We build floor-care machines for a large appliance brand that reviews its suppliers every year.
The brand wants a robot vacuum cleaner for homes, to go with a charging dock that it already sells.

1. Volume: 100,000 a year.
2. The body is at most 370 mm across and 100 mm high, soft bristles aside, and the machine weighs at most 3 kg. It turns round in the space it stands on.
3. It drives at 0.3 m/s on hard floors and short-pile carpet, and crosses sills and rug edges of 8 mm. Hair must stay out of its drives.
4. It cleans along skirtings as well as in the open. Suction at the fan is 1.6 kPa; the exhaust filter is class E10.
5. It runs for 1.5 hours on a charge at normal suction.
6. It carries up to 150 g of dirt and is emptied without tools and without lifting the machine.
7. It finds its own way round furnished rooms and back to the dock. The dock sends a level 38 kHz infrared beam. It gives 19 V, 1 A at two upward-sprung contacts, 70 mm apart and 112 mm ahead of the body's centre, which reach from 4 to 9 mm above the floor. Allow a parking error of 4 mm either way.
8. A touch of 5 N anywhere on its leading half must be noticed. Driving forward, it must not go down stairs. Lifted, it stops its drives.
9. With the dirt container out, a 12 mm test finger must not reach the fan.
10. The user clears hair and changes wearing parts and battery with a screwdriver at most.
11. Bought parts should have more than one source, and like duties should share one part.
12. We mould, press, machine and assemble in-house. Our suppliers cover die casting, sheet metal, extrusion, turned and headed parts, sintering, springs, rubber, foam, circuit boards, motors and battery packs.

The designer's answer:

**A round body, and what stands where**

The machine has to turn in its own footprint, so the body is round and the two drive wheels sit on its diameter. A square body of the same width needs 1.4 times that width to turn. I settle on 330 mm. The wheels are 230 mm apart, and a caster runs 119 mm ahead of their axis. The battery, the main board and the wheel motors all lie ahead of the axis, so the tail needs no support.

Navigation decides the height. A rotating range-finder turret of about 20 mm on an 82 mm rim makes 102 mm, which is over the limit. An upward camera under a dark panel adds nothing to the rim. Only the two knobs over the dock receivers, at front and rear, stand higher, and their caps reach 87.5 mm. A conical dimple in each knob turns the dock's level beam down onto the receiver. The price is that the camera needs some light in the room.

The dirt container could be a drawer at the back, but the fan needs that space, and the dirt would have a long way to travel. I put the bin in the middle, directly behind and above the roller, and lift it out through a lid. The 88 mm lid then limits the bin's width to 87 mm.

The fan lies flat behind the bin. Its 56 mm impeller can't stand upright, because there are only 48 mm between the chassis floor and the camera's board.

**Keeping wheels and roller on the floor**

Each wheel hangs on an arm that is also its gearbox. The motor lies on the arm's pivot and its sleeve is one of the arm's two journals, so the motor only turns when the wheel drops. A vertical slide would carry the motor up and down too. The arm is 55.1 mm long and swings 28°, which gives 55.1 × sin 28° = 26 mm of drop. At full drop a finger on the arm presses a microswitch, and the controller stops the drives.

The arm spring pulls about 11 N at a height of 27.5 mm, so it presses the wheel down with 11 × 27.5 / 55.1 = 5.5 N. I estimate 8 N on each wheel. The spring must stay below that, or it would lift the body and take the roller off the floor.

Three spur stages give 57.6 to 1. The 4,700 rpm motor turns the 70 mm wheel at 82 rpm, which is 0.30 m/s. On an 8 mm sill the wheel's load acts at √(35² − 27²) = 22 mm, so it needs 8 N × 0.022 m = 0.18 N m against 0.2 rated. It also needs a grip of 22/27 = 0.82, hence a soft tyre with staggered blocks; its grip on a smooth sill is to be tested. At the 0.8 N m stall, the last mesh carries 0.8 / 0.0176 = 45 N. That is roughly 40 MPa in the nylon pinion's teeth, close to what moist nylon bears, so the controller switches a stalled wheel motor off after half a second.

A roller fixed to the body would lose the floor. With the caster on an 8 mm edge, the body rises 8 × 25 / 119 = 1.7 mm at the roller, and the bristles bite only 1 mm. So the roller has its own deck, which swings from 1.5° down to 5.5° up about pins 60 mm behind it. Two runners set the bite, and a 37° ramp lifts the deck over edges. A silicone bellows follows the movement between deck and bin.

The roller turns at 1,250 rpm with 0.06 N m, which is 7.9 W from a 12 W motor. A sealed 6700 bearing shuts its gears off from dust and hair. The side brushes turn at about 160 rpm; their 0.04 N m gives 0.5 N at the tips. Their axes are 95 mm out and their radius is 75 mm, so they sweep 5 mm past the body along a skirting.

**Suction**

At 17,000 rpm the impeller's rim runs at 50 m/s, and ρu² is 1.2 × 50² = 3.0 kPa. The 1.6 kPa asked for is 53 % of that, which is reasonable for backward-curved blades. Dirt rises through a riser into the bin and falls out past a rubber flap. Air leaves through foam and a pleated E10 cartridge. The joint from bin to fan leans 12°, so the foam gasket is pressed and rubbed only in the last 7 mm of the bin's way.

**Touch, stairs and dock**

The bumper slides back 3 mm head-on, or rocks about the far stop when one side is hit. Its two springs give 1.7 N at rest and 2.3 N at the stop (0.4 mm wire, 12 coils, pressed in by 8 and 11 mm); the switch levers add 0.6 N. The exhaust vent and the wall sensor sit in the left flank, where the duct meets a fixed wall. The bumper therefore ends 45° left of the nose, while on the right it runs to 97°.

Six infrared sensors look down. The front pair is 14 mm ahead of the caster's contact, which is 47 ms at full speed. For reversing, the rear pair is 53 mm behind the wheels' contact, which is 177 ms. The charging plates are 15 by 11.8 mm, 6 mm above the floor.

**Pieces and processes**

At 100,000 a year nearly every plastic piece earns its own mould, so I draw most walls 1.6 to 2 mm thick, with draft, and mostly plain two-plate shapes.

- Upper covers and the bumper's shell: PC-ABS. Windows, knobs and key frame: tinted PC, which passes light and infrared.
- Chassis, lower covers, the bumper's lower strip, bin, wheel arms and fan housing: ABS.
- Deck housing, its gear case and the side gearboxes: glass-filled nylon, for its stiffness.
- Gears: acetal running against nylon, with hobbed brass pinions on the motors.
- Roller core: extruded ABS, drilled for its tufts.
- Tyres, brush hubs and the guard's lip: TPE, moulded over their inserts.

One brass pinion serves all five brushed motors, and one first gear serves both wheels and the roller. Motors, switches, bearings and screws are common types. The fan motor, with its through-ventilation and built-in driver, is the exception.

The pack is four 18650 cells, 14.4 V and 2.6 Ah. Its leads and nearly all others run to keyed plugs on the main board, with slack where the arms and the deck move.

**Building and servicing it**

Wheel arms, side gearboxes, deck, fan and bin are built on the bench. Side gearboxes, arms, hoods, fan and main board go into the chassis from above; the deck follows from below and the bottom cover closes it in. Then come the bin, the top, the bumper, the skid and the battery. The roller's guard unsnaps and the caster pulls out by hand. Each side brush has one screw, and the battery door has two.

**Check against the brief**

- Volume: the processes suit 100,000 a year; the moulds' output is still to be worked out.
- Size: met, 330 mm and 87.5 mm. Mass: estimated at 2.5 kg, to be weighed.
- Turning in its footprint: met, with the wheels on the diameter. 0.3 m/s on hard floors: not yet shown. The gearing gives 0.30 m/s with nothing to spare for the motor's tolerance, so its lowest speed must be agreed with the maker. Short-pile carpet: to be tested.
- 8 mm sill: missed. The skid is chamfered up to 10.5 mm, and round its ends too, which a slanting approach would otherwise meet upright. But the 20 mm caster roller still has 6 mm to climb, which takes a push of 2.3 times its load. With up to 24.5 − 16 = 8.5 N on it, that is 20 N; at rated torque the wheels push with 0.4 / 0.035 = 11 N. A 31 mm roller would still take √(15.5² − 9.5²) / 9.5 × 8.5 N = 11 N, so it must be larger than that. Its size, a wider and higher socket and new ways for the leads round it are yet to be worked out.
- Hair: barriers are in place, to be tested.
- Skirtings: the side brushes reach them, with 5 mm of overreach. How clean they and the open floor become is to be tested.
- Suction and exhaust: to be tested. The cartridge is E10; leakage past its seal is not yet known, and the fan motor's cooling air doesn't pass through it.
- Running time: to be tested. 37.4 Wh / 24 W = 1.56 h with a new pack, but the 24 W is an estimate and 4 % is hardly a reserve. At rated torque the wheels, brushes and roller alone give out 12.6 W, before losses and the fan. The pack needs cells of more capacity, chosen once the power is added up drive by drive. Charging at 0.6 A takes over four hours.
- 150 g of dirt: met for sand, of which 150 g take about 0.1 l. I estimate only 0.14 l below the inlet's lip, so fluff fills the bin much sooner. This is the price of the narrow lid. Lighter dirt misses the 150 g: does the brand want a wider lid and bin for it?
- Emptying: met; the lid, the bin and its catch all work by hand from above.
- Finding its way: to be tested, and weak in the dark. Must it clean there? That would take an infrared lamp by the camera, which isn't in the model.
- Dock contacts: met; the plates' 6 mm lies within 4 to 9 mm, and at 4 mm of error the contact's centre is still 1.9 mm inside the plate.
- Touch: missed. Head-on it takes 2.9 N, and a sideways push rocks the right flank in. But from 45° to 90° on the left there is no bumper, only the wall sensor, and a low overhang can catch the fixed front knob unnoticed. The bumper must run on to 97° there too and carry the front knob and its receiver, with the vent moved behind it and a window for the wall sensor.
- Stairs: to be tested. Stopping within the front pair's 14 mm takes 3.2 m/s² before any delay, so the braking way must be worked out first. Without the rear pair of sensors nothing would watch the floor behind when it reverses, and it could fall on someone.
- Lifting: met by the drop switches, once the wheels hang fully down: they are then pressed in by 1.4 mm and make at 0.8 mm.
- Test finger: met, no gap in the fan's grille reaches 10 mm.
- Service: met for the roller, caster and side brushes, hair included, and for filters and battery. Hair behind a wheel lies in a 1 mm gap that is hard to clear. A worn tyre needs a new wheel arm, for which the body must be opened. This misses the brief: each arm must unscrew from below in one unit with its hood and spring, its plug within reach, through a chassis opening yet to be worked out.
- Sourcing: missed for the fan motor, which a second maker must build to the same drawing; second sources for the other bought parts are to be confirmed.
- Shared parts: met for the pinions, the first gears and the side gearboxes. The wheel arms' cases, covers and hoods need left and right versions.
- Making: in-house or at your kinds of supplier, except the knob caps' chrome, for which a plater must be found.

**Open points**

- The model below doesn't yet have the longer bumper, the larger caster or the wheel arms that come out from below.
- Its release waits for the bumper, caster, wheel arms, the cells, the wheel motors' lowest speed, the plater, the second sources, the tests and sums named above and the brand's answers on the bin and the dark.

design.py (build123d, millimetres) builds the pieces and their assembly, and ends with product, the parts list, where each made piece names the folder of its shop programs. Its other words: bodies: what moves as one, the first standing still; joins: how the copies of a body hold; joints: a tree, each at 0 in the pose drawn; stops: copies that meet at the end of a range; couples: gears, screws, belts and cables; followers: pushed along until they touch; rolls: how it runs on the floor; springs: their two ends; cables: drawn only; order: each copy with the way it comes from, and how far; show: about six seconds of the product at work; along: threaded on before the wire is fixed; bends: pressed aside as the other moves; limbs: a latch, tab or flap that bends as part of its piece; yearly: how many are made in a year; spec: the ratings, loads, sizes and flows of such a product; drives: what moves each axis; tools: tool points with their payload. Part 1 of 4:

FILE: design.py
"""Robot vacuum cleaner: two sprung drive wheels, two side brushes, a floating roller, a top-loading bin and a fan."""

import math

from build123d import *


# The key end is the front and faces -y. A bearing is an angle about z, counted from the front toward +x.

# Moulding
WALL, THIN, DRAFT, PIN_DRAFT = 2.0, 1.6, 0.6, 0.5
PRESS = 0.08  # interference in plastic; a hundredth of the diameter under the knurl of a pin
PILOT, CLEAR, FLAT_HEAD = 2.4, 3.2, 5.5  # holes and countersink for 2.9 thread-forming screws
SMALL_PILOT, SMALL_CLEAR = 1.8, 2.4  # the same for 2.2 screws
BOSS_R, SMALL_BOSS_R = 3.1, 2.5

# Body
BODY_R, RIM_R, RIM_BORE_R = 165, 159, 150
Z_SKID, Z_BASE, Z_KNUCKLE, Z_BAND, Z_CREASE, Z_RIM = 6, 14, 21, 37, 72, 82
WHITE_OUTSIDE = [(164.4, Z_BAND), (BODY_R, Z_CREASE), (RIM_R, Z_RIM), (RIM_BORE_R + 0.6, Z_RIM), (RIM_BORE_R, Z_RIM - 0.6)]
WHITE_INSIDE = [(RIM_BORE_R, 80.1), (157.5, 79.7), (162.2, 71.3), (162.6, Z_BAND)]
BAND_OUTSIDE = [(161.6, Z_BASE), (163.1, Z_KNUCKLE), (164.2, Z_BAND)]
BAND_INSIDE = [(162.2, Z_BAND), (161.1, Z_KNUCKLE), (160.2, 16)]
BUMPER_ARC, REAR_ARC = (-97.3, 44.8), (46.1, 260.4)
RIM_BREAK, WALL_SEAM, STRIP_SEAM, RIM_SEAM_R = (-96, 255.5), 48.6, 42, 158
BUMPER_SKIRT, REAR_SKIRT = (-90, -78), (250.5, RIM_BREAK[1] - 0.4)
FRONT_NOTCH = [(14, 83), (10.8, Z_CREASE), (7, 61.5)]  # half widths and heights
REAR_NOTCH = 17
VENT_ARC, WINDOW_ARC = (55.8, 112), (65.8, 94)
VENT_Z, VENT_PITCH, VENT_SLOTS, VENT_H = 43, 4, 6, 2.2
Z_PANE, PANE_BAR = (40.4, 68), (21, 25)  # the window's flange, and its bar behind the long slats

# Top
DECK_R, FACEPLATE_R = 155, 139.5
Z_DECK, Z_SEAT, Z_RING, Z_FACE, Z_LID, Z_PANEL = 73, 75, 76.7, 77, 78.5, 81
Z_SKIRT, Z_TRAY, Z_WELL, Z_RIB = 71.5, 72.5, 70.3, 70
SEAM = 0.3
LID_HALF, LID_Y = 44, (-94, 61)
FRAME_HALF, FRAME_NOSE, FRAME_R = 49.5, -127, 30
PANEL_HALF, PANEL_Y = 51, 63.2
KEY_Y, KEY_PITCH, CAMERA_Y = -109, 22, 92
KNOB_Y, KNOB_R, KNOB_CAP_R, KNOB_CAP_BRIM, Z_KNOB = 148, 8.2, 11, 2.6, 87.5
KNOB_SCREWS, KNOB_GRIP, RECEIVER, MIRROR_R = [(-5, 0), (5, 0)], 1.9, (4, 5), 2.8
LID_AXIS, LID_PIVOT_D, LID_OPEN = (57.6, 74), 4, 95
TAIL_X, TAIL_RIB, TAIL_SLIT, TAIL_L, TAIL_HUB_R, Z_TAIL, Z_TAIL_STOP = 34.6, 1.45, 1.2, 17.5, 5.5, 74.7, 62  # the hinge's two ribbed levers
LATCH_Y, Z_STRIKER, TRAY_END = -87, 75, -79.5

# Chassis
Z_FLOOR, Z_INSIDE, Z_SHELF, Z_ROOF, Z_TOWER = 16, 18.2, 49, 55, 66
STRIP_INSIDE, REAR_BAND_INSIDE = [*BAND_INSIDE, (160.15, Z_FLOOR - 0.25)], [*BAND_INSIDE[:2], (160.5, Z_INSIDE)]
BUMP = 3  # the bumper's travel at each of its two stops
NOSE_R, NOSE_Y, NOSE_ARC = 156.6, 1.2, (-58, 51)  # the inner wall clears the bumper when it is pushed in or rocked
TOWER_R, TOWER_BEARINGS = 153.3, (52, 125, 163, 197, 245)
DECK_TOWERS = [(-75, -66), (75, -66)]
STRIP_SCREW_R, STRIP_BEARINGS = 157.6, (30, 16, -16, -30, -76, -92)
SPRING_X, SPRING_Y, SPRING_Z, SPRING_D, SPRING_WIRE = 24, (-159.5, -142.5), 52, 6, 0.4
PEG_D, GUIDE_Y, STOP_PEG, FLANK_PEG = 4, -148.5, (68.5, -132.5), (-148, -12)
BUMP_SWITCH, BUMP_STOP_X, BUMP_STOP, STRIKER, LEVER_SLOTS = (57, -138), (20, 65), (1.6, 4.4), (5, 2.2), (10, 16)
CLIFFS, CLIFF, CLIFF_NOSE, CLIFF_SEAT = [(-57, -133), (57, -133), (-120.5, -79.5), (120.5, -79.5), (-100, 53), (100, 53)], (12, 7, 10), 1.5, 3
SPEAKER_AT, SPEAKER_R = (-85, 97), 14
BAY_Y, BAY_HALF, BAY_STEP, BAY_NECK = (-54.5, 44), 93.3, -39, 84.6
PACK, PACK_X, PACK_Y, Z_DOOR = (70, 38, 38), 3, -76.3, 12  # four 18650 cells, two by two
DOOR_SCREWS = [(-50, -68), (50, -68)]
ROCKER_AT, Z_ROCKER = (-62.5, -67), 19
ROCKER, ROCKER_BEZEL, ROCKER_TAG, ROCKER_SWING = (8.5, 13.5, 11), (10.5, 15, 1.5), (2.5, 5), 20  # KCD11 rocker switch
COVER_SCREWS = [(x, y) for x in (-1, 1) for x, y in ((x * 98.3, 8), (x * 75, 52), (x * 62, 127))]
DECK_STOP_SCREWS = [(-52, 7.2), (52, 7.2)]  # hold the bottom cover beside the deck's lugs
SKID_SCREWS = [(x, y) for x in (-1, 1) for x, y in ((x * 44, -127), (x * 21, -105))]
PLATE_AT, PLATE, PLATE_DEEP, PLATE_T = (35, -112), 15, 11.8, 0.4
TAB_W, TAB_Y, TAB_HEIGHT, TAB_FOLD = 4, 7, 4.55, 2.6
CONTACT_AT, CONTACT_D, Z_CONTACT, Z_CONTACT_CUP = (35, -120.5), 3.5, 12, 21.5
ROLLER_LEADS_AT, PLUG_WAY = (56, 23), 13.5
FLOOR_RIBS = [(-132, -45, 61, 62.4), (45, 78, 61, 62.4), (-50.7, -49.3, 45, 138), (-112.7, -111.3, 39, 113), (-100, -50, 118, 119.4), (92, 93.4, 99, 131), (-40.5, 40.5, 146, 147.4)]

# Front skid
SKID_R, SKID_LIP_R, SKID_LIP_X, SKID_SEAM_X, SKID_END_R, SKID_END_BEARING = 157, 161.5, (16, 73), (35, 57), 22, 32
SKID_TOP, SKID_BACK = 13.5, -100
SKID_RAMP = 4.5  # the foot of the lips, the recess and the ends is chamfered, and lifts the nose onto a 10 sill

# Boards
Z_MAIN, MAIN_T, MAIN_Y = 58, 1.6, -110
MAIN_OUTLINE = [(66, -138), (66, -122), (88, -112), (88, -83)]
MAIN_SCREWS = [(x, y) for x in (-1, 1) for x, y in ((x * 30, -131), (x * 48.5, -87.5))]
KEY_BOARD, KEY_PINS, KEY_PIN_D, KEY_SOCKET_X = (64, 20, 0.8), [(-28, 6), (28, 6)], 2, -14
VISION_BOARD, Z_VISION, VISION_SCREWS, CAMERA = (52, 40, 1.0), 66.5, [(-22, -16), (22, 16)], 8.5
ENCODER_R, ENCODER_TAB, ENCODER_T = 12, (7, 17), 1.0
# Sockets of the main board: the middle of each mouth, and the way that it faces
Z_EDGE, Z_UPRIGHT = Z_MAIN + MAIN_T + 2.6, Z_MAIN + MAIN_T + 3.8
SOCKETS = {
    "battery": ((-38, -89, Z_MAIN - 10.9), (0, 0, -1)), "dock": ((11, -138, Z_EDGE), (0, -1, 0)), "main switch": ((-88, -98, Z_EDGE), (-1, 0, 0)),
    "fan": ((80, -83, Z_EDGE), (0, 1, 0)), "speaker": ((-80, -83, Z_EDGE), (0, 1, 0)), "roller": ((88, -97.4, Z_EDGE + 1.6), (1, 0, 0)),
    "wall sensor": ((60, -97, Z_UPRIGHT), (0, 0, 1)), "vision": ((-60, -97, Z_UPRIGHT), (0, 0, 1)),
    "keys": ((KEY_SOCKET_X, -98, Z_UPRIGHT), (0, 0, 1)), "receiver": ((0, -138, Z_EDGE - 0.5), (0, -1, 0)),
    **{f"{hand} {name}": ((s * x, y, z), (s * way[0], *way[1:])) for s, hand in ((1, "left"), (-1, "right")) for name, (x, y, z), way in (
        ("wheel", (63, -83, Z_EDGE), (0, 1, 0)), ("brush", (88, -106.5, Z_EDGE), (1, 0, 0)), ("drop switch", (75, -105, Z_UPRIGHT), (0, 0, 1)),
        ("side cliff", (75, -112, Z_UPRIGHT), (0, 0, 1)), ("front cliff", (55, -123, Z_UPRIGHT), (0, 0, 1)), ("rear cliff", (62, -109, Z_UPRIGHT), (0, 0, 1)))},
}
PH_PITCH, VH_PITCH, BRUSH_POLES = 2, 3.96, {1: 2, -1: 3}  # the right brush's plug has an empty middle pole, so it can't change places with the speaker's or the main switch's

# Gears as (module, teeth); pinions are shifted out by SHIFT and wheels in
SHIFT = 0.3
PINION, PINION_L, PINION_BACKLASH = (0.5, 10), 4, 0.04
FIRST, SECOND, OUTPUT = ((0.5, 44), (0.6, 14)), ((0.6, 50), (0.8, 12)), (0.8, 44)
IDLER, ROLLER_GEAR = (0.6, 40), (0.6, 28)
SIDE_WHEEL = (0.5, 62)
PIN_D, PIN_L, Z_PIN, GEAR_BORE = 2, 12, -0.2, 2.15
CASE_T, CASE_FIELD, CASE_H = 1.6, 2.1, 12.8  # plate, its spigot, and the whole gearbox
LAYER_A, LAYER_B = (2.3, 6.6), (7.0, 10.8)

# Motors as (diameter, length): 2 mm shaft, two M3 holes 17 apart
MOTOR_370, MOTOR_500, MOTOR_HOLES, MOTOR_NOSE_D, SHAFT_D, SHAFT_L = (24.4, 30.8), (32, 19.5), 17, 6.2, 2, 6.5
TERMINAL, TERMINAL_HOLE = 8.5, 1.6

# Drive wheels
TRACK, WHEEL_R, WHEEL_W, RIM_SEAT_R, TREADS = 230, 35, 18, 31, 18
ARM_X, ARM_R, ARM_DROP = 125, (14, 20.8), 28
SLEEVE_R, STUB_R, JOURNAL_PLAY = 14, 4, 0.2
AXLE_D, AXLE_KNURL_D, AXLE_TIP_D, AXLE_HEX, Z_TIP_BUSH = 6, 5, 4, 9, (8, 12)
WELL_X, WELL_Y, Z_HOOD = (101.5, 140.5), (-72.5, 39.5), 57.8
HOOD_SCREWS, EAR_R, EAR_H = [(109.5, -78), (146, -24), (121, 45)], 4.7, 12
FINGER_BACK, FINGER_L, LUG_AT, LUG_R, Z_LUG = -3, 29, (-7, 27.5), 3.5, 10
ARM_SPRING_X, ARM_SPRING_D, ARM_SPRING_WIRE, ARM_SPRING_END, HOOK_R, EYE_D = 136.4, 7, 0.8, 32, 2, 3
SWITCH, SWITCH_HOLES, BUTTON_OUT, DROP_SWITCH_Y = (12.8, 6.5, 5.8), 6.5, 2.4, -43.3  # long-stroke subminiature microswitch
SWITCH_PITCH, SWITCH_LEG, SWITCH_TRAVEL = 5.08, 3, 2.2  # it makes at 0.8
LEVER, LEVER_PIVOT, LEVER_TIP_R, LEVER_SWING = (13.5, 0.3, 3.6), (-5.4, -0.6), 0.6, 22  # the bumper's two have a hinge lever, whose overtravel follows a knock

# Side brushes
BRUSH_AT, BRUSH_R, BRUSH_FORK, BRUSH_HEADING = (95, -95), 75, 11, {1: -26, -1: 196}
SIDE_LEAN, SIDE_R, SIDE_H, SIDE_SHAFT_D, SIDE_SQUARE = 20, 18.5, 12, 7, 5
TUFT_ROOT, Z_TUFT, TUFT_DROOP, TUFT_R = 10, 9.2, 15, (0.95, 1.55)  # straight, the tips would lie 10 lower: the floor bends them
SIDE_STEP, SIDE_GEAR_TOP, Z_SIDE_PIN = 6.3, 5.6, 1  # the cluster's wheel begins at the step, over the output gear
SIDE_SCREWS = [(18, -21), (18, 21), (48, 0)]
Z_BRUSH_HUB, Z_BRUSH_SEAT, BRUSH_HUB_R, BRUSH_ARM, BRUSH_WASHER_D = (6.2, 15.5), 8.7, 8, (19, 3.6), 7.5

# Caster
CASTER_Y, CASTER_TRAIL, CASTER_R, CASTER_W, SOCKET_R = -125, 6, 10, 12, 18.5
Z_FORK, Z_SOCKET, Z_STEM, STEM_D, GRIP_RING = (21.4, 23.4), 25, 37, 4, (4.8, 0.5)

# Brush deck
ROLLER_Y, Z_ROLLER, ROLLER_R, ROLLER_TURN = -25, 18, 19, 115  # the bristles bite 1 into the floor
CORE_R, CORE_X, CORE_SQUARE, PEG_SQUARE = 10, (-73, 76), 6, 5
ROW_TUFTS, ROW_PITCH, ROW_TWIST, ROW_HOLE = 16, 9, 60, (3, 4.5)
BLADE_R, BLADE_END_R, BLADE_TAPER = 18.5, 14.5, (45, 55)
TROUGH_R, TROUGH_HALF, Z_GUARD = 20.5, 80, (3.8, 5.6)
RAMP_Y, RAMP_ANGLE, RUNNER_Y, RUNNER_X, RUNNER_LEAD = (-53.6, -39.5), 37, (-14.5, -7), (78.5, 80.7), 6
GUARD_OPENING, LIP_EDGE, Z_LIP = 15.3, 9.7, 0.7
DECK_RISE, DECK_ARM, DECK_FLOAT, DECK_DROP, TRUNNION_D = 15, 60, 5.5, 1.5, 4  # on a flat floor it rides on its runners, between its two stops
TROUGH_SCREW_R, TROUGH_SCREW_ANGLES = 24.3, (70, 170)
THROAT, IDLE_CAP, STOP_X, ROD_L = (48, 11), 11, (56, 58), 162
HUB_BEARING, TIP_BEARING, Z_HUB_BEARING, Z_TIP_BEARING = (10, 15, 4), (3, 7, 3), 1, 8.8  # 6700 and 683
FOLD, FOLD_WALL, BELLOWS_PRELOAD = (4.5, 7.7), 1, 1.6  # half heights of the bellows' bore; its wall, measured across; it still presses with the deck on its lower stop
CLIP_X, CLIP_W, CLIP_L, LEDGE_OUT, Z_LEDGE = (-66, 66), 10, 14, TROUGH_R + WALL + 1.3, 16

# Bin
BIN_HALF, BIN_Y, BIN_FRONT, Z_BIN, BIN_PLAY, BIN_RAMP, WELL_FRONT = 43.5, (-72.5, 51.5), 6.5, (12, 68), 0.6, 2.5, -79
BIN_LIFT = 200  # so high, its own lid swings clear of the robot's
BIN_SLOPE, WELL_SLOPE = 33, 31.5  # the 45 degree faces' distance from the roller's axis
SPOUT_HALF, Z_SPOUT, SPOUT_LAND = 5, 61.3, 4.2  # the inlet's riser: half its bore, and the middle and the roofed part of its slanting top
FILTER, Z_FILTER, PLEATS, FOAM_T, HOLDER_T, HOLDER_WING, HOLDER_TAB = (76, 9, 40), 26.5, 30, 3, 1.3, 1.9, (24, 7)
SEAL_W, SEAL_T, SEAL_GAP, GASKET_T, GASKET_GAP = 4, 3, 2.05, 5, 3.5  # foam seals, free and fitted: squeezed by about 30 %
OUTLET, Z_OUTLET, OUTLET_Y, OUTLET_LEAN = (55, 15), 55, 55.8, 12  # the collar's face leans, so it meets the gasket only in the last 7 of the bin's way
CATCH_W, CATCH_GAP, CATCH_T, CATCH_BITE, CATCH_PRESS, Z_CATCH = 16, 1.8, 1.3, 0.8, 4.5, 74.7  # its thumb tab stays under the lid when that is pushed in to unlatch
BIN_HINGE, KNUCKLE_X, KNUCKLE_R, BIN_LID_OPEN = (54.3, 70.8), (26.5, 30.4, 34), 2.3, 236
HANDLE_AXIS, HANDLE_HALF, HANDLE_L, HANDLE_SWING, HANDLE_PIN_D = (2, 73.45), 28, 36, 180, 1.5

# Fan
FAN_Y, FAN_TURN, IMPELLER_R, INLET_R, BLADES = 105, -30, 28, 14, 9
Z_SCROLL, Z_INTAKE, INTAKE_HALF, INTAKE_Y = (32, 46), 64, 32, 59.7
NOZZLE_Y, NOZZLE_END, FAN_T, GRILLE_PITCH = (20, 36), 38, 1.8, 10
FAN_EAR_R, FAN_EAR_ANGLES, FAN_MOTOR_PCD, Z_FAN_POST = 41.5, (0, 140, 235), 36, 29.5
COOLING_PCD, COOLING_D = 19, 4
DUCT_TOP, DUCT_END_R, DUCT_SCREWS = 66, 159, [(62, 42), (100, 14)]


def polar(r, bearing):
    return r * math.sin(math.radians(bearing)), -r * math.cos(math.radians(bearing))


def toward(r, angle):
    return r * math.cos(math.radians(angle)), r * math.sin(math.radians(angle))


def tight(d):
    """The hole that grips a steel pin."""
    return round(d - min(PRESS, d / 100), 2)


def centres(a, b):
    return a[0] * (a[1] + b[1]) / 2


def meshed(turn, a, b):
    """How far gear b is turned when gear a, which lies on its -x side, is turned by `turn`."""
    return 180 + 180 / b[1] - turn * a[1] / b[1]


def spots(place, points):
    """Points of a module, in the plan of the robot."""
    return [tuple((place * Pos(p)).position)[:2] for p in points]


# Sizes that follow from the others
Z_BIN_LID = Z_BIN[1] + SEAL_GAP
BIN_TOP = Z_BIN_LID + THIN
WELL_BACK = BIN_Y[1] + BIN_PLAY + 1.8
FIRST_AT = centres(PINION, FIRST[0])
SECOND_AT = FIRST_AT + centres(FIRST[1], SECOND[0])
ARM_L = SECOND_AT + centres(SECOND[1], OUTPUT)
ARM_PINS = [(FIRST_AT, 0), (SECOND_AT, 0)]
ARM_SCREWS = [(17, -17.6), (17, 17.6), (ARM_L + 22, 0)]
SIDE_PITCH = centres(PINION, SIDE_WHEEL)
IDLER_AT = centres(ROLLER_GEAR, IDLER)
DECK_FIRST_AT = IDLER_AT + centres(IDLER, FIRST[1])
DECK_L = DECK_FIRST_AT + FIRST_AT
DECK_PIVOT = (ROLLER_Y + DECK_ARM, Z_FLOOR + TRUNNION_D / 2 + 0.1)  # so low that the guard's ramp lifts the deck, and drag doesn't pull it down
PIVOT_AT = (DECK_ARM, DECK_PIVOT[1] - Z_ROLLER)
DECK_SCREWS = spots(Rot(Z=DECK_RISE), [(33, -16.6), (33, 16.6), (DECK_L + 15.5, 0)])
TROUGH_SCREWS = [toward(TROUGH_SCREW_R, a) for a in TROUGH_SCREW_ANGLES]
TOWERS = [polar(TOWER_R, a) for a in TOWER_BEARINGS]
STRIP_SCREWS = [polar(STRIP_SCREW_R, a) for a in STRIP_BEARINGS]
FAN_EARS = [toward(FAN_EAR_R, a) for a in FAN_EAR_ANGLES]
FAN_MOTOR_SCREWS = [toward(FAN_MOTOR_PCD / 2, a) for a in (60, 180, 300)]
COOLING_HOLES = [toward(COOLING_PCD / 2, a) for a in (0, 120, 240)]
SPEAKER_HOLES = spots(Pos(SPEAKER_AT), [(0, 0), *[toward(7, 60 * k) for k in range(6)]])
ARM_SPRING_START = -ARM_L + LUG_AT[0] + EYE_D / 2 - ARM_SPRING_WIRE
ARM_SPRING_Z = WHEEL_R + LUG_AT[1]
SIDES = (1, -1)  # the robot's left and right
GUIDE_PEGS, STOP_PEGS = [(s * SPRING_X, GUIDE_Y) for s in SIDES], [(s * STOP_PEG[0], STOP_PEG[1]) for s in SIDES]
CONTACTS = [(s * CONTACT_AT[0], CONTACT_AT[1]) for s in SIDES]
ROCK = math.degrees(BUMP / (2 * STOP_PEG[0]))  # the bumper turns so far when one side is pushed in
LEVER_TIPS = [spots(Pos(s * BUMP_SWITCH[0], BUMP_SWITCH[1]) * Pos(LEVER_PIVOT), [toward(LEVER[0], -LEVER_SWING)])[0] for s in SIDES]
STRIKERS = [(x + 0.4, y - LEVER_TIP_R - 0.05) for x, y in LEVER_TIPS]  # the middles of their faces

# Where the modules lie
ARM = {s: Plane((s * ARM_X, -ARM_L, WHEEL_R), x_dir=(0, 1, 0), z_dir=(s, 0, 0)).location for s in SIDES}
SIDE_HEADING = {s: 270 - s * (90 - SIDE_LEAN) for s in SIDES}
SIDE = {s: Location((s * BRUSH_AT[0], BRUSH_AT[1], Z_INSIDE), SIDE_HEADING[s]) for s in SIDES}
ON_ROLLER = Plane.YZ.shift_origin((0, ROLLER_Y, Z_ROLLER))
ROLLER = ON_ROLLER.location
DECK, IDLE_END = ROLLER * Pos(Z=TROUGH_HALF), ROLLER * Pos(Z=-TROUGH_HALF)
WALL_SENSOR = Plane((161.2, 0, VENT_Z + (VENT_SLOTS - 1) * VENT_PITCH / 2), x_dir=(0, 1, 0), z_dir=(-1, 0, 0)).location
THROAT_AXIS = Location((0, ROLLER_Y, Z_ROLLER), (-45, 0, 0))
SPOUT_Y = ROLLER_Y + (BIN_SLOPE + THIN / 2) / math.sqrt(2)
SPOUT = Location((0, SPOUT_Y, Z_SPOUT), (-45, 0, 0))
COLLAR = Location((0, OUTLET_Y, Z_OUTLET), (-90 - OUTLET_LEAN, 0, 0))
FAN = Location((0, FAN_Y, 0), FAN_TURN)
FRONT = Plane.XZ  # sketches across the robot; their normal points to the front


# Sketches


def rect(x0, x1, y0, y1, r=0):
    with BuildSketch() as sketch:
        with Locations(((x0 + x1) / 2, (y0 + y1) / 2)):
            Rectangle(abs(x1 - x0), abs(y1 - y0))
        if r:
            fillet(sketch.vertices(), r)
    return sketch.sketch


def oblong(w, h, r=0):
    return rect(-w / 2, w / 2, -h / 2, h / 2, r)


def disc(r, x=0, y=0):
    with BuildSketch() as sketch:
        with Locations((x, y)):
            Circle(r)
    return sketch.sketch


def outline(points):
    with BuildSketch() as sketch:
        with BuildLine():
            Polyline(*points, close=True)
        make_face()
    return sketch.sketch


def both_sides(points):
    """Half an outline and its mirror image about x = 0."""
    return [*points, *[(-x, y) for x, y in reversed(points)]]


def wedge(a0, a1, reach=260):
    """All that lies between two bearings."""
    return outline([(0, 0), *[polar(reach, a0 + (a1 - a0) * k / 6) for k in range(7)]])


def hull(*circles):
    """The taut line round circles (x, y, r), which are given anticlockwise."""
    normals = []
    for (x0, y0, r0), (x1, y1, r1) in zip(circles, circles[1:] + circles[:1]):
        normals.append(math.degrees(math.atan2(y1 - y0, x1 - x0) - math.acos((r0 - r1) / math.hypot(x1 - x0, y1 - y0))))
    with BuildSketch() as sketch:
        with BuildLine():
            arcs = [CenterArc(c[:2], c[2], a, (b - a) % 360) for c, a, b in zip(circles, normals[-1:] + normals, normals)]
            for a, b in zip(arcs, arcs[1:] + arcs[:1]):
                Line(a @ 1, b @ 0)
        make_face()
    return sketch.sketch


def teeth(gear, shift, backlash=0.12):
    """Involute teeth of 20 degrees, the first on +x; the backlash is in modules."""
    m, z = gear
    pressure = math.radians(20)
    base, root, tip = m * z / 2 * math.cos(pressure), m * (z / 2 + shift - 1.25), m * (z / 2 + shift + 1)
    involute = lambda a: math.tan(a) - a
    half = lambda r: math.degrees((math.pi / 2 + 2 * shift * math.tan(pressure) - backlash) / z + involute(pressure) - involute(math.acos(min(base / r, 1))))
    foot = base if base > root + 0.1 else root
    flank = [foot, (foot + tip) / 2, tip]
    edges = []
    for k in range(z):
        at = lambda r, way, step=0: toward(r, (k + step) * 360 / z + way * half(r))
        edges += [Edge.make_three_point_arc(*[at(r, way) for r in flank]) for way in (-1, 1)]
        edges += [Edge.make_line(at(tip, -1), at(tip, 1)), Edge.make_line(at(root, 1), at(root, -1, 1))]
        if foot > root:
            edges += [Edge.make_line(at(root, way), at(foot, way)) for way in (-1, 1)]
    with BuildSketch() as sketch:
        make_face(edges)
    return sketch.sketch


# Features


def prism(sketch, z0, z1, lean=DRAFT, on=Plane.XY):
    """The sketch at z0, extruded to z1. Its sides lean in on the way by the draft, or out if that is negative."""
    with BuildPart() as feature:
        extrude(Pos(Z=z0) * sketch, amount=abs(z1 - z0), dir=(0, 0, math.copysign(1, z1 - z0)))
    solids = feature.solids()
    if lean:
        neutral = Plane((0, 0, z0), z_dir=(0, 0, z1 - z0))
        solids = [s.draft([f for f in s.faces() if abs(f.normal_at().Z) < 0.5], neutral, lean) for s in solids]
    return on.location * Part(solids)


def pad(sketch, z0, z1, lean=DRAFT, on=Plane.XY):
    add(prism(sketch, z0, z1, lean, on))


def pocket(sketch, z0, z1, lean=DRAFT, on=Plane.XY):
    add(prism(sketch, z0, z1, lean, on), mode=Mode.SUBTRACT)


def holes(points, d, z0, z1, lean=0, on=Plane.XY):
    add([prism(disc(d / 2, *p), z0, z1, lean, on) for p in points], mode=Mode.SUBTRACT)


def pilots(points, d, mouth, end, on=Plane.XY):
    """Cored holes for thread-forming screws."""
    holes(points, d, mouth, end, PIN_DRAFT, on)


def fin(profile, x0, x1, root, tip):
    """A profile in y and z that reaches from x0 to x1 at the height of its root; its two sides have draft."""
    add(prism(profile, min(x0, x1) - 1, max(x0, x1) + 1, 0, Plane.YZ) & prism(rect(x0, x1, -BODY_R, BODY_R), root, tip))


def bosses(points, r, z0, z1, lean=DRAFT, on=Plane.XY):
    add([prism(disc(r, *p), z0, z1, lean, on) for p in points])


def revolved(profile, arc=None):
    """A profile of (r, z) points turned about z: all round, or between two bearings."""
    a0, a1 = arc or (90, 450)
    with BuildPart() as feature:
        revolve(Plane.XZ.rotated((0, 0, a0 - 90)) * outline(profile), Axis.Z, a1 - a0)
    return feature.part


def turned(profile, arc=None, mode=Mode.ADD):
    add(revolved(profile, arc), mode=mode)


def wall_arc(profile, arc, parting):
    """Part of a round wall; its two ends have draft from the parting."""
    ends = prism(wedge(*arc), parting, 0) + prism(wedge(*arc), parting, Z_KNOB)
    return revolved(profile, (arc[0] - 1, arc[1] + 1)) & ends


def lead_in(d, z, way, size=0.3):
    """Chamfers the mouth at height z of a bore on the z axis; way is 1 if it opens upward."""
    turned([(0, z), (d / 2 + size, z), (d / 2 - size, z - 2 * way * size), (0, z - 2 * way * size)], mode=Mode.SUBTRACT)


# Covers


def shell_room():
    """The room inside the white wall."""
    return revolved([(0, Z_BAND), (0, WHITE_INSIDE[0][1]), *WHITE_INSIDE])


def rim_cheek(arc):
    """Closes the end of the hollow rim and slides on the top deck."""
    turned([(RIM_BORE_R, Z_RING + 0.25), (161.5, Z_RING + 0.25), (158.5, Z_RIM - 1), (RIM_BORE_R + 0.05, Z_RIM - 1)], arc)


def rim_skirt(arc):
    """Closes the shadow gap under the rim, beside its break."""
    z0, z1 = Z_RING + 0.25, WHITE_INSIDE[0][1] + 0.3
    add(wall_arc([(RIM_BORE_R + 0.1, z0), (RIM_BORE_R + 1.2, z0), (RIM_BORE_R + 1.25, z1), (RIM_BORE_R + 0.05, z1)], arc, Z_RIM))


def wall_seam(profile):
    """The groove that runs down the side, just behind the bumper's end."""
    turned(profile, (WALL_SEAM - 0.1, WALL_SEAM + 0.1), Mode.SUBTRACT)


def rim_seam():
    """The fine groove that runs round the top of the rim."""
    turned([(RIM_SEAM_R - 0.3, Z_RIM), (RIM_SEAM_R, Z_RIM - SEAM), (RIM_SEAM_R + 0.3, Z_RIM)], mode=Mode.SUBTRACT)


def make_bumper():
    with BuildPart() as part:
        add(wall_arc(WHITE_OUTSIDE + WHITE_INSIDE, BUMPER_ARC, Z_CREASE))
        rim_seam()
        for arc in ((-5.8, 5.8), (BUMPER_ARC[1] - 0.8, BUMPER_ARC[1] - 0.1), (RIM_BREAK[0], RIM_BREAK[0] + 0.8)):
            rim_cheek(arc)
        rim_skirt(BUMPER_SKIRT)
        pocket(wedge(BUMPER_ARC[0] - 1, RIM_BREAK[0]), Z_RIM - 3, Z_RIM + 1, 0)
        with BuildSketch() as notch:
            Polygon(*both_sides(FRONT_NOTCH[::-1]), align=None)
            fillet(notch.vertices().group_by(Axis.Y)[0], 5)
        pocket(notch.sketch, 140, 170, 0, FRONT)
        pocket(oblong(0.6, 2 * (FRONT_NOTCH[-1][1] - Z_BAND)).moved(Pos(0, Z_BAND)), 164.2, 170, 0, FRONT)
        # bosses for the strip, spring pegs, switch strikers, and stops that pass a knock to the top deck's edge
        for bearing in STRIP_BEARINGS:
            with Locations(Rot(Z=bearing)):
                pad(disc(SMALL_BOSS_R, 0, -STRIP_SCREW_R) + rect(-0.7, 0.7, -163.2, -STRIP_SCREW_R), Z_BAND + 10, Z_BAND)
        pilots(STRIP_SCREWS, SMALL_PILOT, Z_BAND, Z_BAND + 8.5)
        for s in SIDES:
            pad(disc(3.4, s * SPRING_X, SPRING_Z), -SPRING_Y[0], 161.6, 0, FRONT)
            pad(disc(2.55, s * SPRING_X, SPRING_Z), -SPRING_Y[0], -SPRING_Y[0] - 4, 1, FRONT)
            holes([(s * SPRING_X, SPRING_Z)], 2.5, 155, 160.4, 1, FRONT)
        for x, y in STRIKERS:
            add(prism(oblong(*STRIKER).moved(Pos(x, Z_MAIN + MAIN_T + SWITCH[2] / 2)), BODY_R, -y, 1, FRONT) & shell_room())
        for x in [s * x for s in SIDES for x in BUMP_STOP_X]:
            edge = math.sqrt(DECK_R**2 - x**2)
            stop = prism(oblong(*BUMP_STOP).moved(Pos(x, Z_SKIRT + BUMP_STOP[1] / 2)), edge + 9, edge, PIN_DRAFT, FRONT) & shell_room()
            add(stop - prism(disc(DECK_R, 0, -BUMP - 0.1), Z_BAND, Z_RIM, 0))
    return part.part


def bumper_reach(x, y, r):
    """The room that a round part of the bumper needs: at rest, rocked about either stop, and pushed straight in."""
    rocked = lambda s: (x - s * math.radians(ROCK) * (y - GUIDE_Y), y + math.radians(ROCK) * (STOP_PEG[0] + s * x))
    xs, ys = zip((x, y), (x, y + BUMP), rocked(1), rocked(-1))
    return rect(min(xs) - r, max(xs) + r, min(ys) - r, max(ys) + r, r - 0.2)


def make_bumper_strip():
    """Two guide pegs keep it central and two stop pegs bound its travel, so it slides back head-on and rocks about the far stop when a side is hit."""
    flange = STRIP_INSIDE[-1][1]
    with BuildPart() as part:
        add(wall_arc([*BAND_OUTSIDE, *STRIP_INSIDE, (153.5, flange), (153.5, Z_BASE)], BUMPER_ARC, Z_BAND))
        turned([*[(r - SEAM, z) for r, z in BAND_OUTSIDE[:2]], (BODY_R, Z_KNUCKLE), (BODY_R, Z_BASE)], (STRIP_SEAM - 0.1, STRIP_SEAM + 0.1), Mode.SUBTRACT)
        # screw towers, pegs, and room for a cliff sensor
        pocket(oblong(CLIFF[0] + 8, CLIFF[1] + 9, 3).moved(Pos(CLIFFS[2][0] - 1, CLIFFS[2][1] - 1.5)), Z_BASE, flange, 0)
        for bearing in STRIP_BEARINGS:
            with Locations(Rot(Z=bearing)):
                pad(disc(4.2, 0, -STRIP_SCREW_R), Z_BASE, Z_BAND)
                pad(outline([(-STRIP_SCREW_R, Z_BASE), (-161, Z_BASE), (-163, Z_BAND), (-STRIP_SCREW_R, Z_BAND)]), -1.6, 1.6, 0, Plane.YZ)
        holes(STRIP_SCREWS, 5.2, Z_BASE, Z_BAND - WALL, DRAFT)
        holes(STRIP_SCREWS, SMALL_CLEAR, Z_BAND - WALL, Z_BAND)
        for x, y in [*GUIDE_PEGS, *STOP_PEGS, FLANK_PEG]:
            k = 155.5 / math.hypot(x, y)
            pad(hull((x, y, 3.6), (k * x, k * y, 3.6)), Z_BASE, flange, 0)
            with Locations((x, y)):
                turned([(0, flange), (PEG_D / 2, flange), (PEG_D / 2, Z_INSIDE + 0.3), (PEG_D / 2 - 0.6, Z_INSIDE + 1.3), (0, Z_INSIDE + 1.3)])
    return part.part


def window_outline(grow=0):
    y0, y1 = (polar(BODY_R, a)[1] for a in WINDOW_ARC)
    return rect(y0 - grow, y1 + grow, VENT_Z + VENT_PITCH - VENT_H / 2 - grow, VENT_Z + (VENT_SLOTS - 2) * VENT_PITCH + VENT_H / 2 + grow)


def make_rear_wall():
    y0, y1 = (polar(BODY_R, a)[1] for a in VENT_ARC)
    with BuildPart() as part:
        add(wall_arc(WHITE_OUTSIDE + WHITE_INSIDE, REAR_ARC, Z_CREASE))
        rim_seam()
        for arc in ((REAR_ARC[0] + 0.1, REAR_ARC[0] + 0.8), (172.6, 187.4), (RIM_BREAK[1] - 0.8, RIM_BREAK[1])):
            rim_cheek(arc)
        rim_skirt(REAR_SKIRT)
        pocket(rect(-REAR_NOTCH, REAR_NOTCH, 140, 170), Z_RING, Z_RIM + 1, -12)
        pocket(wedge(RIM_BREAK[1], REAR_ARC[1] + 1), Z_RING, Z_RIM + 1, 0)
        wall_seam([(164.1, Z_BAND), (BODY_R + 1, Z_BAND), (BODY_R + 1, Z_RIM), (RIM_R - 0.4, Z_RIM), (BODY_R - 0.35, Z_CREASE)])
        with BuildSketch() as vent:
            with Locations([((y0 + y1) / 2, VENT_Z + k * VENT_PITCH) for k in range(VENT_SLOTS)]):
                SlotOverall(y1 - y0, VENT_H)
            add(window_outline())
        pocket(vent.sketch, 125, 170, 0, Plane.YZ)
        # screw bosses under the rim
        bosses(TOWERS, BOSS_R, Z_RIM - 1.5, Z_TOWER + THIN)
        pilots(TOWERS, PILOT, Z_TOWER + THIN, Z_RIM - 2.5)
    return part.part


def pane_flange():
    """Reaches the solid wall above and below the slots, and props the long slats at mid-span."""
    y0, y1 = (polar(BODY_R, a)[1] for a in WINDOW_ARC)
    return rect(y0 - 3, y1 + PANE_BAR[1], *Z_PANE)


def make_vent_window():
    """Infrared-clear pane between the slats; the wall sensor sits in a collar on its back."""
    y1 = polar(BODY_R, WINDOW_ARC[1])[1]
    with BuildPart() as part:
        pad(window_outline(-0.15), 140, 170, 0, Plane.YZ)
        turned([(162.2, Z_BAND), (164.1, Z_BAND), (164.7, Z_CREASE), (161.8, Z_CREASE)], (50, 110), Mode.INTERSECT)
        # flange and collar
        flange = revolved([(161.2, Z_BAND), WHITE_INSIDE[3], WHITE_INSIDE[2], (160.8, WHITE_INSIDE[2][1])], (50, 110))
        add(flange & prism(pane_flange() - rect(y1 + 3, y1 + PANE_BAR[0], Z_PANE[0] + 2.5, Z_PANE[1] - 3.5, 1), 140, 170, 0, Plane.YZ))
        with Locations(WALL_SENSOR):
            pad(oblong(CLIFF[0] + 3.2, CLIFF[1] + 3.2), 0, 2.8, 0)
            pad(oblong(CLIFF[0] + 3.2, CLIFF[1] + 3.2), 0, -1, 0)
            pocket(oblong(CLIFF[0] + 0.2, CLIFF[1] + 0.2), 0, 4, 0)
    return part.part


def frame_outline(grow=0):
    with BuildSketch() as sketch:
        add(rect(-FRAME_HALF - grow, FRAME_HALF + grow, FRAME_NOSE - grow, PANEL_Y - 0.1 + 3 * grow))
        fillet(sketch.vertices().group_by(Axis.Y)[0], FRAME_R + grow)
    return sketch.sketch


def lid_pivot_seats():
    holes([LID_AXIS], LID_PIVOT_D + 0.3, -LID_HALF - 3.8, LID_HALF + 3.8, on=Plane.YZ)


def make_top_deck():
    seat, half = FACEPLATE_R + SEAM, LID_HALF + SEAM
    with BuildPart() as part:
        turned([(0, Z_DECK), (seat + WALL, Z_DECK), (seat + WALL + 0.1, Z_RING - 2.2), (DECK_R - WALL - 0.1, Z_RING - 2.2), (DECK_R - WALL, Z_SKIRT), (DECK_R - 0.05, Z_SKIRT),
                (DECK_R, Z_RING - 2.2), (DECK_R - 0.1, Z_RING - 0.8), (DECK_R - 0.9, Z_RING), (seat + 0.05, Z_RING), (seat, Z_SEAT), (0, Z_SEAT)])
        # tongues that fill the notches of the rim
        add(wall_arc([(DECK_R - 1.5, Z_RING - 2.2), (155.6, Z_RING - 2.2), (155.8, 58), (157.4, 58), (157.6, Z_RING - 2.2), (156.3, Z_RING), (DECK_R - 1.5, Z_RING)], (-3.6, 3.6), Z_RING - 2.2))
        for arc in ((173.5, 186.5), (RIM_BREAK[1] + 0.2, REAR_ARC[1])):
            turned([(DECK_R - 1.5, Z_RING - 2.2), (159.4, Z_RING - 2.2), (159.35, Z_RING - 1), (158.6, Z_RING), (DECK_R - 1.5, Z_RING)], arc)
        # bin opening with the latch's tray and the lid's bearings
        pad(rect(-half - WALL, half + WALL, LID_Y[0] - SEAM - WALL, TRAY_END), Z_DECK, Z_TRAY - WALL, 1)
        pocket(rect(-half, half, LID_Y[0] - SEAM, TRAY_END), Z_SEAT, Z_TRAY, 0)
        pad(rect(-FRAME_HALF, FRAME_HALF, LID_AXIS[0] - 4, LID_AXIS[0] + 5), Z_DECK, Z_WELL + 0.2, 1)
        tails = [rect(s * (TAIL_X - 0.4), s * half, LID_Y[1], LID_AXIS[0] + TAIL_L + 1) for s in SIDES]
        pocket(rect(-half, half, TRAY_END, PANEL_Y) + tails, Z_WELL, Z_SEAT, -DRAFT)
        lid_pivot_seats()
        pocket(oblong(2 * LID_HALF + 7.6, LID_PIVOT_D + 0.3).moved(Pos(0, LID_AXIS[0])), LID_AXIS[1], Z_SEAT, 0)
        holes([(0, LATCH_Y)], 8.2, Z_TRAY - WALL, Z_TRAY)
        # cups and bosses for the screws from below
        bosses(TOWERS, BOSS_R + 1.7, Z_RING - 0.9, Z_TOWER)
        holes(TOWERS, 2 * BOSS_R + 0.3, Z_RING, Z_TOWER + THIN, DRAFT)
        holes(TOWERS, CLEAR, Z_TOWER, Z_DECK)
        bosses(DECK_TOWERS, BOSS_R, Z_DECK, Z_TOWER)
        pilots(DECK_TOWERS, PILOT, Z_TOWER, Z_SEAT - 0.9)
        for s in SIDES:  # ribs
            for x, reach in ((62, 126), (92, 106)):
                pad(rect(s * x - 0.6, s * x + 0.6, -reach, reach), Z_DECK, Z_RIB, 0)
            for y, reach in ((-45, 112), (0, 92), (45, 132), (90, 107)):
                pad(rect(s * 48, s * reach, y - 0.6, y + 0.6), Z_DECK, Z_RIB, 0)
        # seats of the boards and the knobs
        with Locations((0, CAMERA_Y)):
            bosses(VISION_SCREWS, SMALL_BOSS_R, Z_DECK, Z_VISION + VISION_BOARD[2])
            pilots(VISION_SCREWS, SMALL_PILOT, Z_VISION + VISION_BOARD[2], Z_SEAT - 1)
            holes([(0, 0)], 7.4, Z_DECK, Z_SEAT)
        with Locations((0, KEY_Y)):
            pocket(rect(-22, 22, -8, 8, 2), Z_DECK, Z_SEAT, 0)
            bosses(KEY_PINS, KEY_PIN_D / 2 - 0.1, Z_SEAT, Z_SEAT + 1.3, 0)
        with Locations((0, -KNOB_Y), (0, KNOB_Y)):
            holes(KNOB_SCREWS, SMALL_CLEAR, Z_DECK, Z_RING)
            holes(KNOB_SCREWS, 4.6, Z_DECK, Z_RING - KNOB_GRIP)
            pocket(oblong(RECEIVER[0] + 0.2, RECEIVER[1] + 0.2), Z_DECK, Z_RING, 0)
    return part.part


def make_faceplate():
    with BuildPart() as part:
        turned([(0, Z_SEAT), (FACEPLATE_R, Z_SEAT), (FACEPLATE_R, Z_FACE - 0.6), (FACEPLATE_R - 1.2, Z_FACE), (0, Z_FACE)])
        for s in SIDES:
            pad(outline([(-28, Z_FACE - 0.5), (PANEL_Y, Z_FACE - 0.5), (PANEL_Y, Z_FACE + 2), (-28, Z_FACE + 0.2)]), s * FRAME_HALF, s * (FRAME_HALF + 3), 0, Plane.YZ)
        pocket(frame_outline(0.2) + rect(-PANEL_HALF - 0.2, PANEL_HALF + 0.2, PANEL_Y - 0.2, 150), Z_SEAT, Z_PANEL, -DRAFT)
    return part.part


def make_key_frame():
    with BuildPart() as part:
        pad(frame_outline(), Z_SEAT, Z_LID, 1)
        fillet(part.faces().sort_by(Axis.Z)[-1].edges(), 0.8)
        pocket(rect(-LID_HALF - SEAM, LID_HALF + SEAM, LID_Y[0] - SEAM, 70), Z_SEAT, Z_LID, -1)
        with Locations([(k * KEY_PITCH, KEY_Y) for k in (-1, 0, 1)]):
            turned([(0, Z_LID), (5.5, Z_LID), (4.8, Z_LID - 0.3), (0, Z_LID - 0.3)], mode=Mode.SUBTRACT)
        pocket(rect(-26, 26, FRAME_NOSE + 1.6, FRAME_NOSE + 4.2, 1), Z_LID, Z_LID - 0.3, 0)
        # room for the key board
        pocket(frame_outline(-WALL) & rect(-60, 60, -140, LID_Y[0] - SEAM - WALL), Z_SEAT, Z_LID - 1.7, 0)
        lid_pivot_seats()
    return part.part


def make_camera_window():
    plan = lambda less: disc(FACEPLATE_R - less) & rect(less - PANEL_HALF, PANEL_HALF - less, PANEL_Y + less, 150)
    with BuildPart() as part:
        pad(plan(0), Z_SEAT, Z_PANEL)
        chamfer(part.faces().sort_by(Axis.Z)[-1].edges(), 0.7)
        pocket(plan(WALL), Z_SEAT, Z_PANEL - WALL)
        pocket(oblong(17, 17, 2.5).moved(Pos(0, CAMERA_Y)), Z_PANEL, Z_PANEL - 0.3, 0)
    return part.part


def tail_outline():
    """A rib that runs along the lid, round its pivot and on under the black panel. With the lid open, its end lies on the well's back wall."""
    y, z = LID_AXIS
    under, ribs = Z_LID - WALL, BIN_TOP + 0.8
    swung = lambda *points: spots(Location((y, z, 0), LID_OPEN), points)  # from the open lid to the shut one
    pad_y, pad_top = WELL_BACK - y, Z_TAIL_STOP - z
    heel = swung((pad_y, -TAIL_L), (pad_y, pad_top + 0.5), (0.1 - TAIL_HUB_R, pad_top + 4.5), (-TAIL_HUB_R, 0))
    lever = outline([(-75, under + 0.2), (-75, under - 0.5), (0, ribs), (y, ribs), *heel[::-1], (heel[0][0], Z_TAIL), (y + 5, Z_TAIL), (LID_Y[1] - 0.1, under), (LID_Y[1] - 0.1, under + 0.2)])
    return lever + (disc(TAIL_HUB_R, y, z) & rect(y - 10, y + 2, z - 10, z))


def make_lid():
    y, z = LID_AXIS
    under, pitch = Z_LID - WALL, TAIL_RIB + TAIL_SLIT
    with BuildPart() as part:
        pad(rect(-LID_HALF, LID_HALF, *LID_Y, 0.8), under, Z_LID)
        chamfer(part.faces().sort_by(Axis.Z)[-1].edges(), 0.5)
        pocket(rect(-40, 40, LID_Y[0] - 10, -70, 7) - rect(-39.3, 39.3, LID_Y[0] - 12, -70.7, 6.3), Z_LID, Z_LID - 0.3, 0)
        pocket(disc(9.5, 0, -6) - disc(8.8, 0, -6), Z_LID, Z_LID - 0.3, 0)
        # four ribs a side, tied at the pivot and along the tail; the striker's seat
        for s in SIDES:
            add(prism(tail_outline(), s * TAIL_X, s * LID_HALF, 0, Plane.YZ) & prism(rect(s * TAIL_X, s * LID_HALF, -BODY_R, BODY_R), under, Z_TOWER))
            for k in range(3):
                x0, x1 = s * (TAIL_X + TAIL_RIB + k * pitch), s * (TAIL_X + (k + 1) * pitch)
                for y0, y1, top in ((LID_Y[0], y - 0.9, under), (y + 0.6, y + 2, under), (y + 1, y + TAIL_L + 1, Z_TAIL - THIN)):
                    pocket(rect(x0, x1, y0, y1), top, Z_TOWER, -PIN_DRAFT)
            pad(disc(LID_PIVOT_D / 2, y, z), s * (LID_HALF - 1), s * (LID_HALF + 3.5), 0, Plane.YZ)
        pad(disc(4.3, 0, LATCH_Y) - disc(3.1, 0, LATCH_Y), under, Z_STRIKER + 0.3, 0)
    return part.part


def make_knob():
    """Infrared-clear dome over a dock receiver. A conical dimple in its light guide reflects the dock's level beam down onto the lens."""
    h = Z_KNOB - 3.5 - Z_RING
    guide = [(MIRROR_R, h + 1), (MIRROR_R - 0.1, h - 0.5), (0, h - 0.4 - MIRROR_R), (0, h - 1.6 - MIRROR_R), (MIRROR_R + 0.7, h - 1.6 - MIRROR_R), (MIRROR_R + 0.8, h - 0.8)]
    with BuildPart() as part:
        turned([(KNOB_R - THIN, 0), (KNOB_R, 0), (KNOB_R, 1.2), (KNOB_R - 0.5, 2), (KNOB_R - 0.7, h), (4.9, h), (4.9, h + 1), *guide, (4.7, h - 0.8), (5.2, h - 1.5), (6, h - 1.5), (6.1, 1.5)])
        bosses(KNOB_SCREWS, 2.1, h - 0.4, 0)
        pilots(KNOB_SCREWS, SMALL_PILOT, 0, 5.4)
    return part.part


def make_knob_cap():
    with BuildPart() as part:
        turned([(5, 0), (KNOB_CAP_R - 1.6, 0), (KNOB_CAP_R, KNOB_CAP_BRIM), (KNOB_CAP_R - 0.1, 3.1), (KNOB_CAP_R - 0.7, 3.5), (0, 3.5), (0, 1), (5, 1)])
    return part.part


def skid_outline(less=0):
    x, y = polar(SKID_R - SKID_END_R, SKID_END_BEARING)
    r = SKID_END_R - less
    with BuildSketch() as sketch:
        with BuildLine():
            CenterArc((0, 0), SKID_R - less, -90 - SKID_END_BEARING, 2 * SKID_END_BEARING)
            left = CenterArc((x, y), r, SKID_END_BEARING - 90, 205 - SKID_END_BEARING)
            right = CenterArc((-x, y), r, 65, 205 - SKID_END_BEARING)
            Polyline(left @ 1, (40, SKID_BACK - less), (-40, SKID_BACK - less), right @ 0)
        make_face()
    return sketch.sketch


def skid_lips(less):
    return [disc(SKID_LIP_R - less) & rect(s * (SKID_LIP_X[0] + less), s * (SKID_LIP_X[1] - less), -170, -128) for s in SIDES]


def skid_hollow(less=0):
    return skid_outline(2.5 + less) + skid_lips(2.3 + less)


def skid_ramp(r, half):
    """All that lies ahead of a face of that radius with a chamfered foot, so far to each side."""
    cone = revolved([(r - SKID_RAMP, Z_SKID), (r, Z_SKID + SKID_RAMP), (r, SKID_TOP), (BODY_R + 5, SKID_TOP), (BODY_R + 5, Z_SKID)], (-45, 45))
    return cone & prism(rect(-half, half, -200, 0), 0, Z_BAND, 0)


def skid_end_ramps(grow, start):
    """The same chamfer round both ends, from the lips to the side brushes."""
    x, y = polar(SKID_R - SKID_END_R, SKID_END_BEARING)
    ramp = lambda r, *arc: revolved([(r - SKID_RAMP, Z_SKID), (r, Z_SKID + SKID_RAMP), (r, SKID_TOP), (r + 5, SKID_TOP), (r + 5, Z_SKID)], sorted(arc))
    ahead = [ramp(SKID_R + grow, s * 20, s * SKID_END_BEARING) & prism(rect(s * start, s * 100, -200, 0), 0, Z_BAND, 0) for s in SIDES]
    return ahead + [Pos(s * x, y) * ramp(SKID_END_R + grow, s * SKID_END_BEARING, s * 120) for s in SIDES]


def brush_room(s, gap):
    """What a side brush's arms sweep, and so much above it."""
    top = lambda r: Z_TUFT + BRUSH_ARM[1] / 2 + gap - (r - TUFT_ROOT) * math.tan(math.radians(TUFT_DROOP))
    return Pos(s * BRUSH_AT[0], BRUSH_AT[1]) * revolved([(0, 0), (45, 0), (45, top(45)), (1, top(1)), (0, top(1))])


def skid_room(less=0):
    ramps = [skid_ramp(r - 2.8 - less, half + WALL + less) for r, half in ((SKID_LIP_R, SKID_LIP_X[1]), (SKID_R, SKID_LIP_X[0]))]
    ramps += skid_end_ramps(-2.8 - less, SKID_LIP_X[1] - WALL - less)
    return prism(skid_hollow(less), SKID_TOP, Z_SKID + WALL + less).cut(*ramps, *[brush_room(s, 0.5 + WALL + less) for s in SIDES])

def make_front_skid():
    ahead = rect(-100, 100, -170, polar(SKID_R - SKID_END_R, SKID_END_BEARING)[1])
    with BuildPart() as part:
        pad(skid_outline(0.6), SKID_TOP, Z_SKID)
        for z in (Z_SKID, Z_SKID + 2.9, Z_SKID + 5.8):
            pad(skid_outline() & ahead, z, z + 1.7, 0)
        for lip in skid_lips(0):
            pad(lip, Z_SKID, SKID_TOP, 0)
        add([skid_ramp(SKID_LIP_R + 0.1, SKID_LIP_X[1]), skid_ramp(SKID_R + 0.1, SKID_LIP_X[0]), *skid_end_ramps(0.1, SKID_LIP_X[1])], mode=Mode.SUBTRACT)
        # ribs in the recess; lines and seams on the lips, whose inner edges stay smooth
        ribs = Part() + [prism(rect(3.2 * k - 0.7, 3.2 * k + 0.7, -SKID_R - 0.8, -SKID_R + SKID_RAMP + 1), Z_SKID, SKID_TOP, 0) for k in range(-4, 5)]
        add(ribs - skid_ramp(SKID_R + 1, SKID_LIP_X[0]))
        for s in SIDES:
            for up in (2, 4, 6):
                r, z = SKID_LIP_R - max(SKID_RAMP - up, 0), Z_SKID + up
                turned([(r - 0.4, z - 0.5), (r - 0.4, z), (r + 0.4, z), (r + 0.4, z - 0.5)], sorted((7.5 * s, 26 * s)), Mode.SUBTRACT)
            for x in SKID_SEAM_X:
                add(skid_ramp(SKID_LIP_R - SEAM, 100) & prism(rect(s * x - 0.25, s * x + 0.25, -200, 0), 0, Z_BAND, 0), mode=Mode.SUBTRACT)
        # hollow inside, with room for the brushes, screw cups, sensor windows and the charging plates' seats
        add([skid_room(), *[brush_room(s, 0.5) for s in SIDES]], mode=Mode.SUBTRACT)
        bosses(SKID_SCREWS, 4.7, Z_SKID + WALL, Z_FLOOR)
        holes(SKID_SCREWS, 6.2, Z_SKID, Z_FLOOR - WALL, DRAFT)
        holes(SKID_SCREWS, CLEAR, Z_SKID, Z_FLOOR)
        holes([(0, CASTER_Y)], 2 * SOCKET_R, Z_SKID, Z_SKID + WALL)
        with Locations(CLIFFS[:2]):
            pocket(oblong(CLIFF[0], CLIFF[1], 1), Z_SKID, Z_SKID + WALL, 0)
        with Locations([(s * PLATE_AT[0], PLATE_AT[1]) for s in SIDES]):
            pocket(oblong(PLATE + 0.3, PLATE + 0.3), Z_SKID, Z_SKID + PLATE_T, 0)
            for s in SIDES:
                pocket(rect(-2.15, 2.15, s * (PLATE / 2 - 0.9), s * (PLATE / 2 + 0.15)), Z_SKID, Z_SKID + WALL, 0)
    return part.part


# Chassis


def tub(grow, slope, lift, nose, z0, z1, ramp=0):
    """The bin's shape, grown sideways: a deep part behind the roller, a 45 degree face, and shelves over the roller and the battery.
    A ramp on its lower back edge leads it into the well."""
    line, shelf, step = ROLLER_Y + Z_ROLLER + slope * math.sqrt(2), Z_SHELF + lift, BAY_Y[0] + BIN_PLAY + 0.1 - grow
    front, back = BIN_FRONT - grow, BIN_Y[1] + grow
    heel = [(back - ramp - 0.6, z0), (back + 0.4, z0 + 2 * ramp + 2)] if ramp else [(80, z0)]
    side = outline([(-100, z1 + 1), (-100, Z_ROOF + lift), (step, Z_ROOF + lift), (step + 0.1, shelf), (line - shelf, shelf), (front, line - front), (front + 0.3, z0), *heel, (80, z1 + 1)])
    plan = rect(-BIN_HALF - grow, BIN_HALF + grow, nose, back, 3.3 + grow)
    return prism(plan, z1, z0 - 1) & prism(side, -60, 60, 0, Plane.YZ)


def well_room():
    return tub(BIN_PLAY, WELL_SLOPE, 0, WELL_FRONT, Z_BIN[0], Z_WELL + 0.2)


def well_wall():
    return tub(BIN_PLAY + WALL, WELL_SLOPE - WALL, -WALL, WELL_FRONT - WALL, Z_BIN[0] - WALL, Z_WELL)


def bay_outline(grow=0):
    return rect(-BAY_NECK - grow, BAY_NECK + grow, BAY_Y[0] - grow, 0, 1 + grow) + rect(-BAY_HALF - grow, BAY_HALF + grow, BAY_STEP - grow, BAY_Y[1] + grow, 1 + grow)


def wheel_well(s, less=0):
    return rect(s * (WELL_X[0] + less), s * (WELL_X[1] - less), WELL_Y[0] + less, WELL_Y[1] - less, 5 - less)


def journal_seats(s):
    holes([(-ARM_L, WHEEL_R)], 2 * (SLEEVE_R + JOURNAL_PLAY), s * (WELL_X[0] - 1), s * (WELL_X[0] + 3), on=Plane.YZ)
    holes([(-ARM_L, WHEEL_R)], 2 * (STUB_R + JOURNAL_PLAY), s * (WELL_X[1] - 3), s * (WELL_X[1] + 1), on=Plane.YZ)


def trunnion_slots():
    """The deck's pins come up in these from below."""
    r = TRUNNION_D / 2 + 0.1
    y, z = DECK_PIVOT
    slot = disc(r, y, z) + outline([(y - r, z), (y - r - 0.3, Z_BASE), (y + r + 0.3, Z_BASE), (y + r, z)])
    return [prism(slot, s * (BAY_HALF - 1), s * (BAY_HALF + 6), 0, Plane.YZ) for s in SIDES]


def throat_plan(distance, half_width, half_height):
    y = ROLLER_Y + distance / math.sqrt(2)
    return rect(-half_width, half_width, y - half_height, y + half_height, 1)


def pack_way():
    """The pack's socket hangs through the roof of its bay."""
    return rect(-BIN_HALF - 0.5, PACK_X - PACK[0] / 2, PACK_Y - 19.2, PACK_Y - 6, 3)
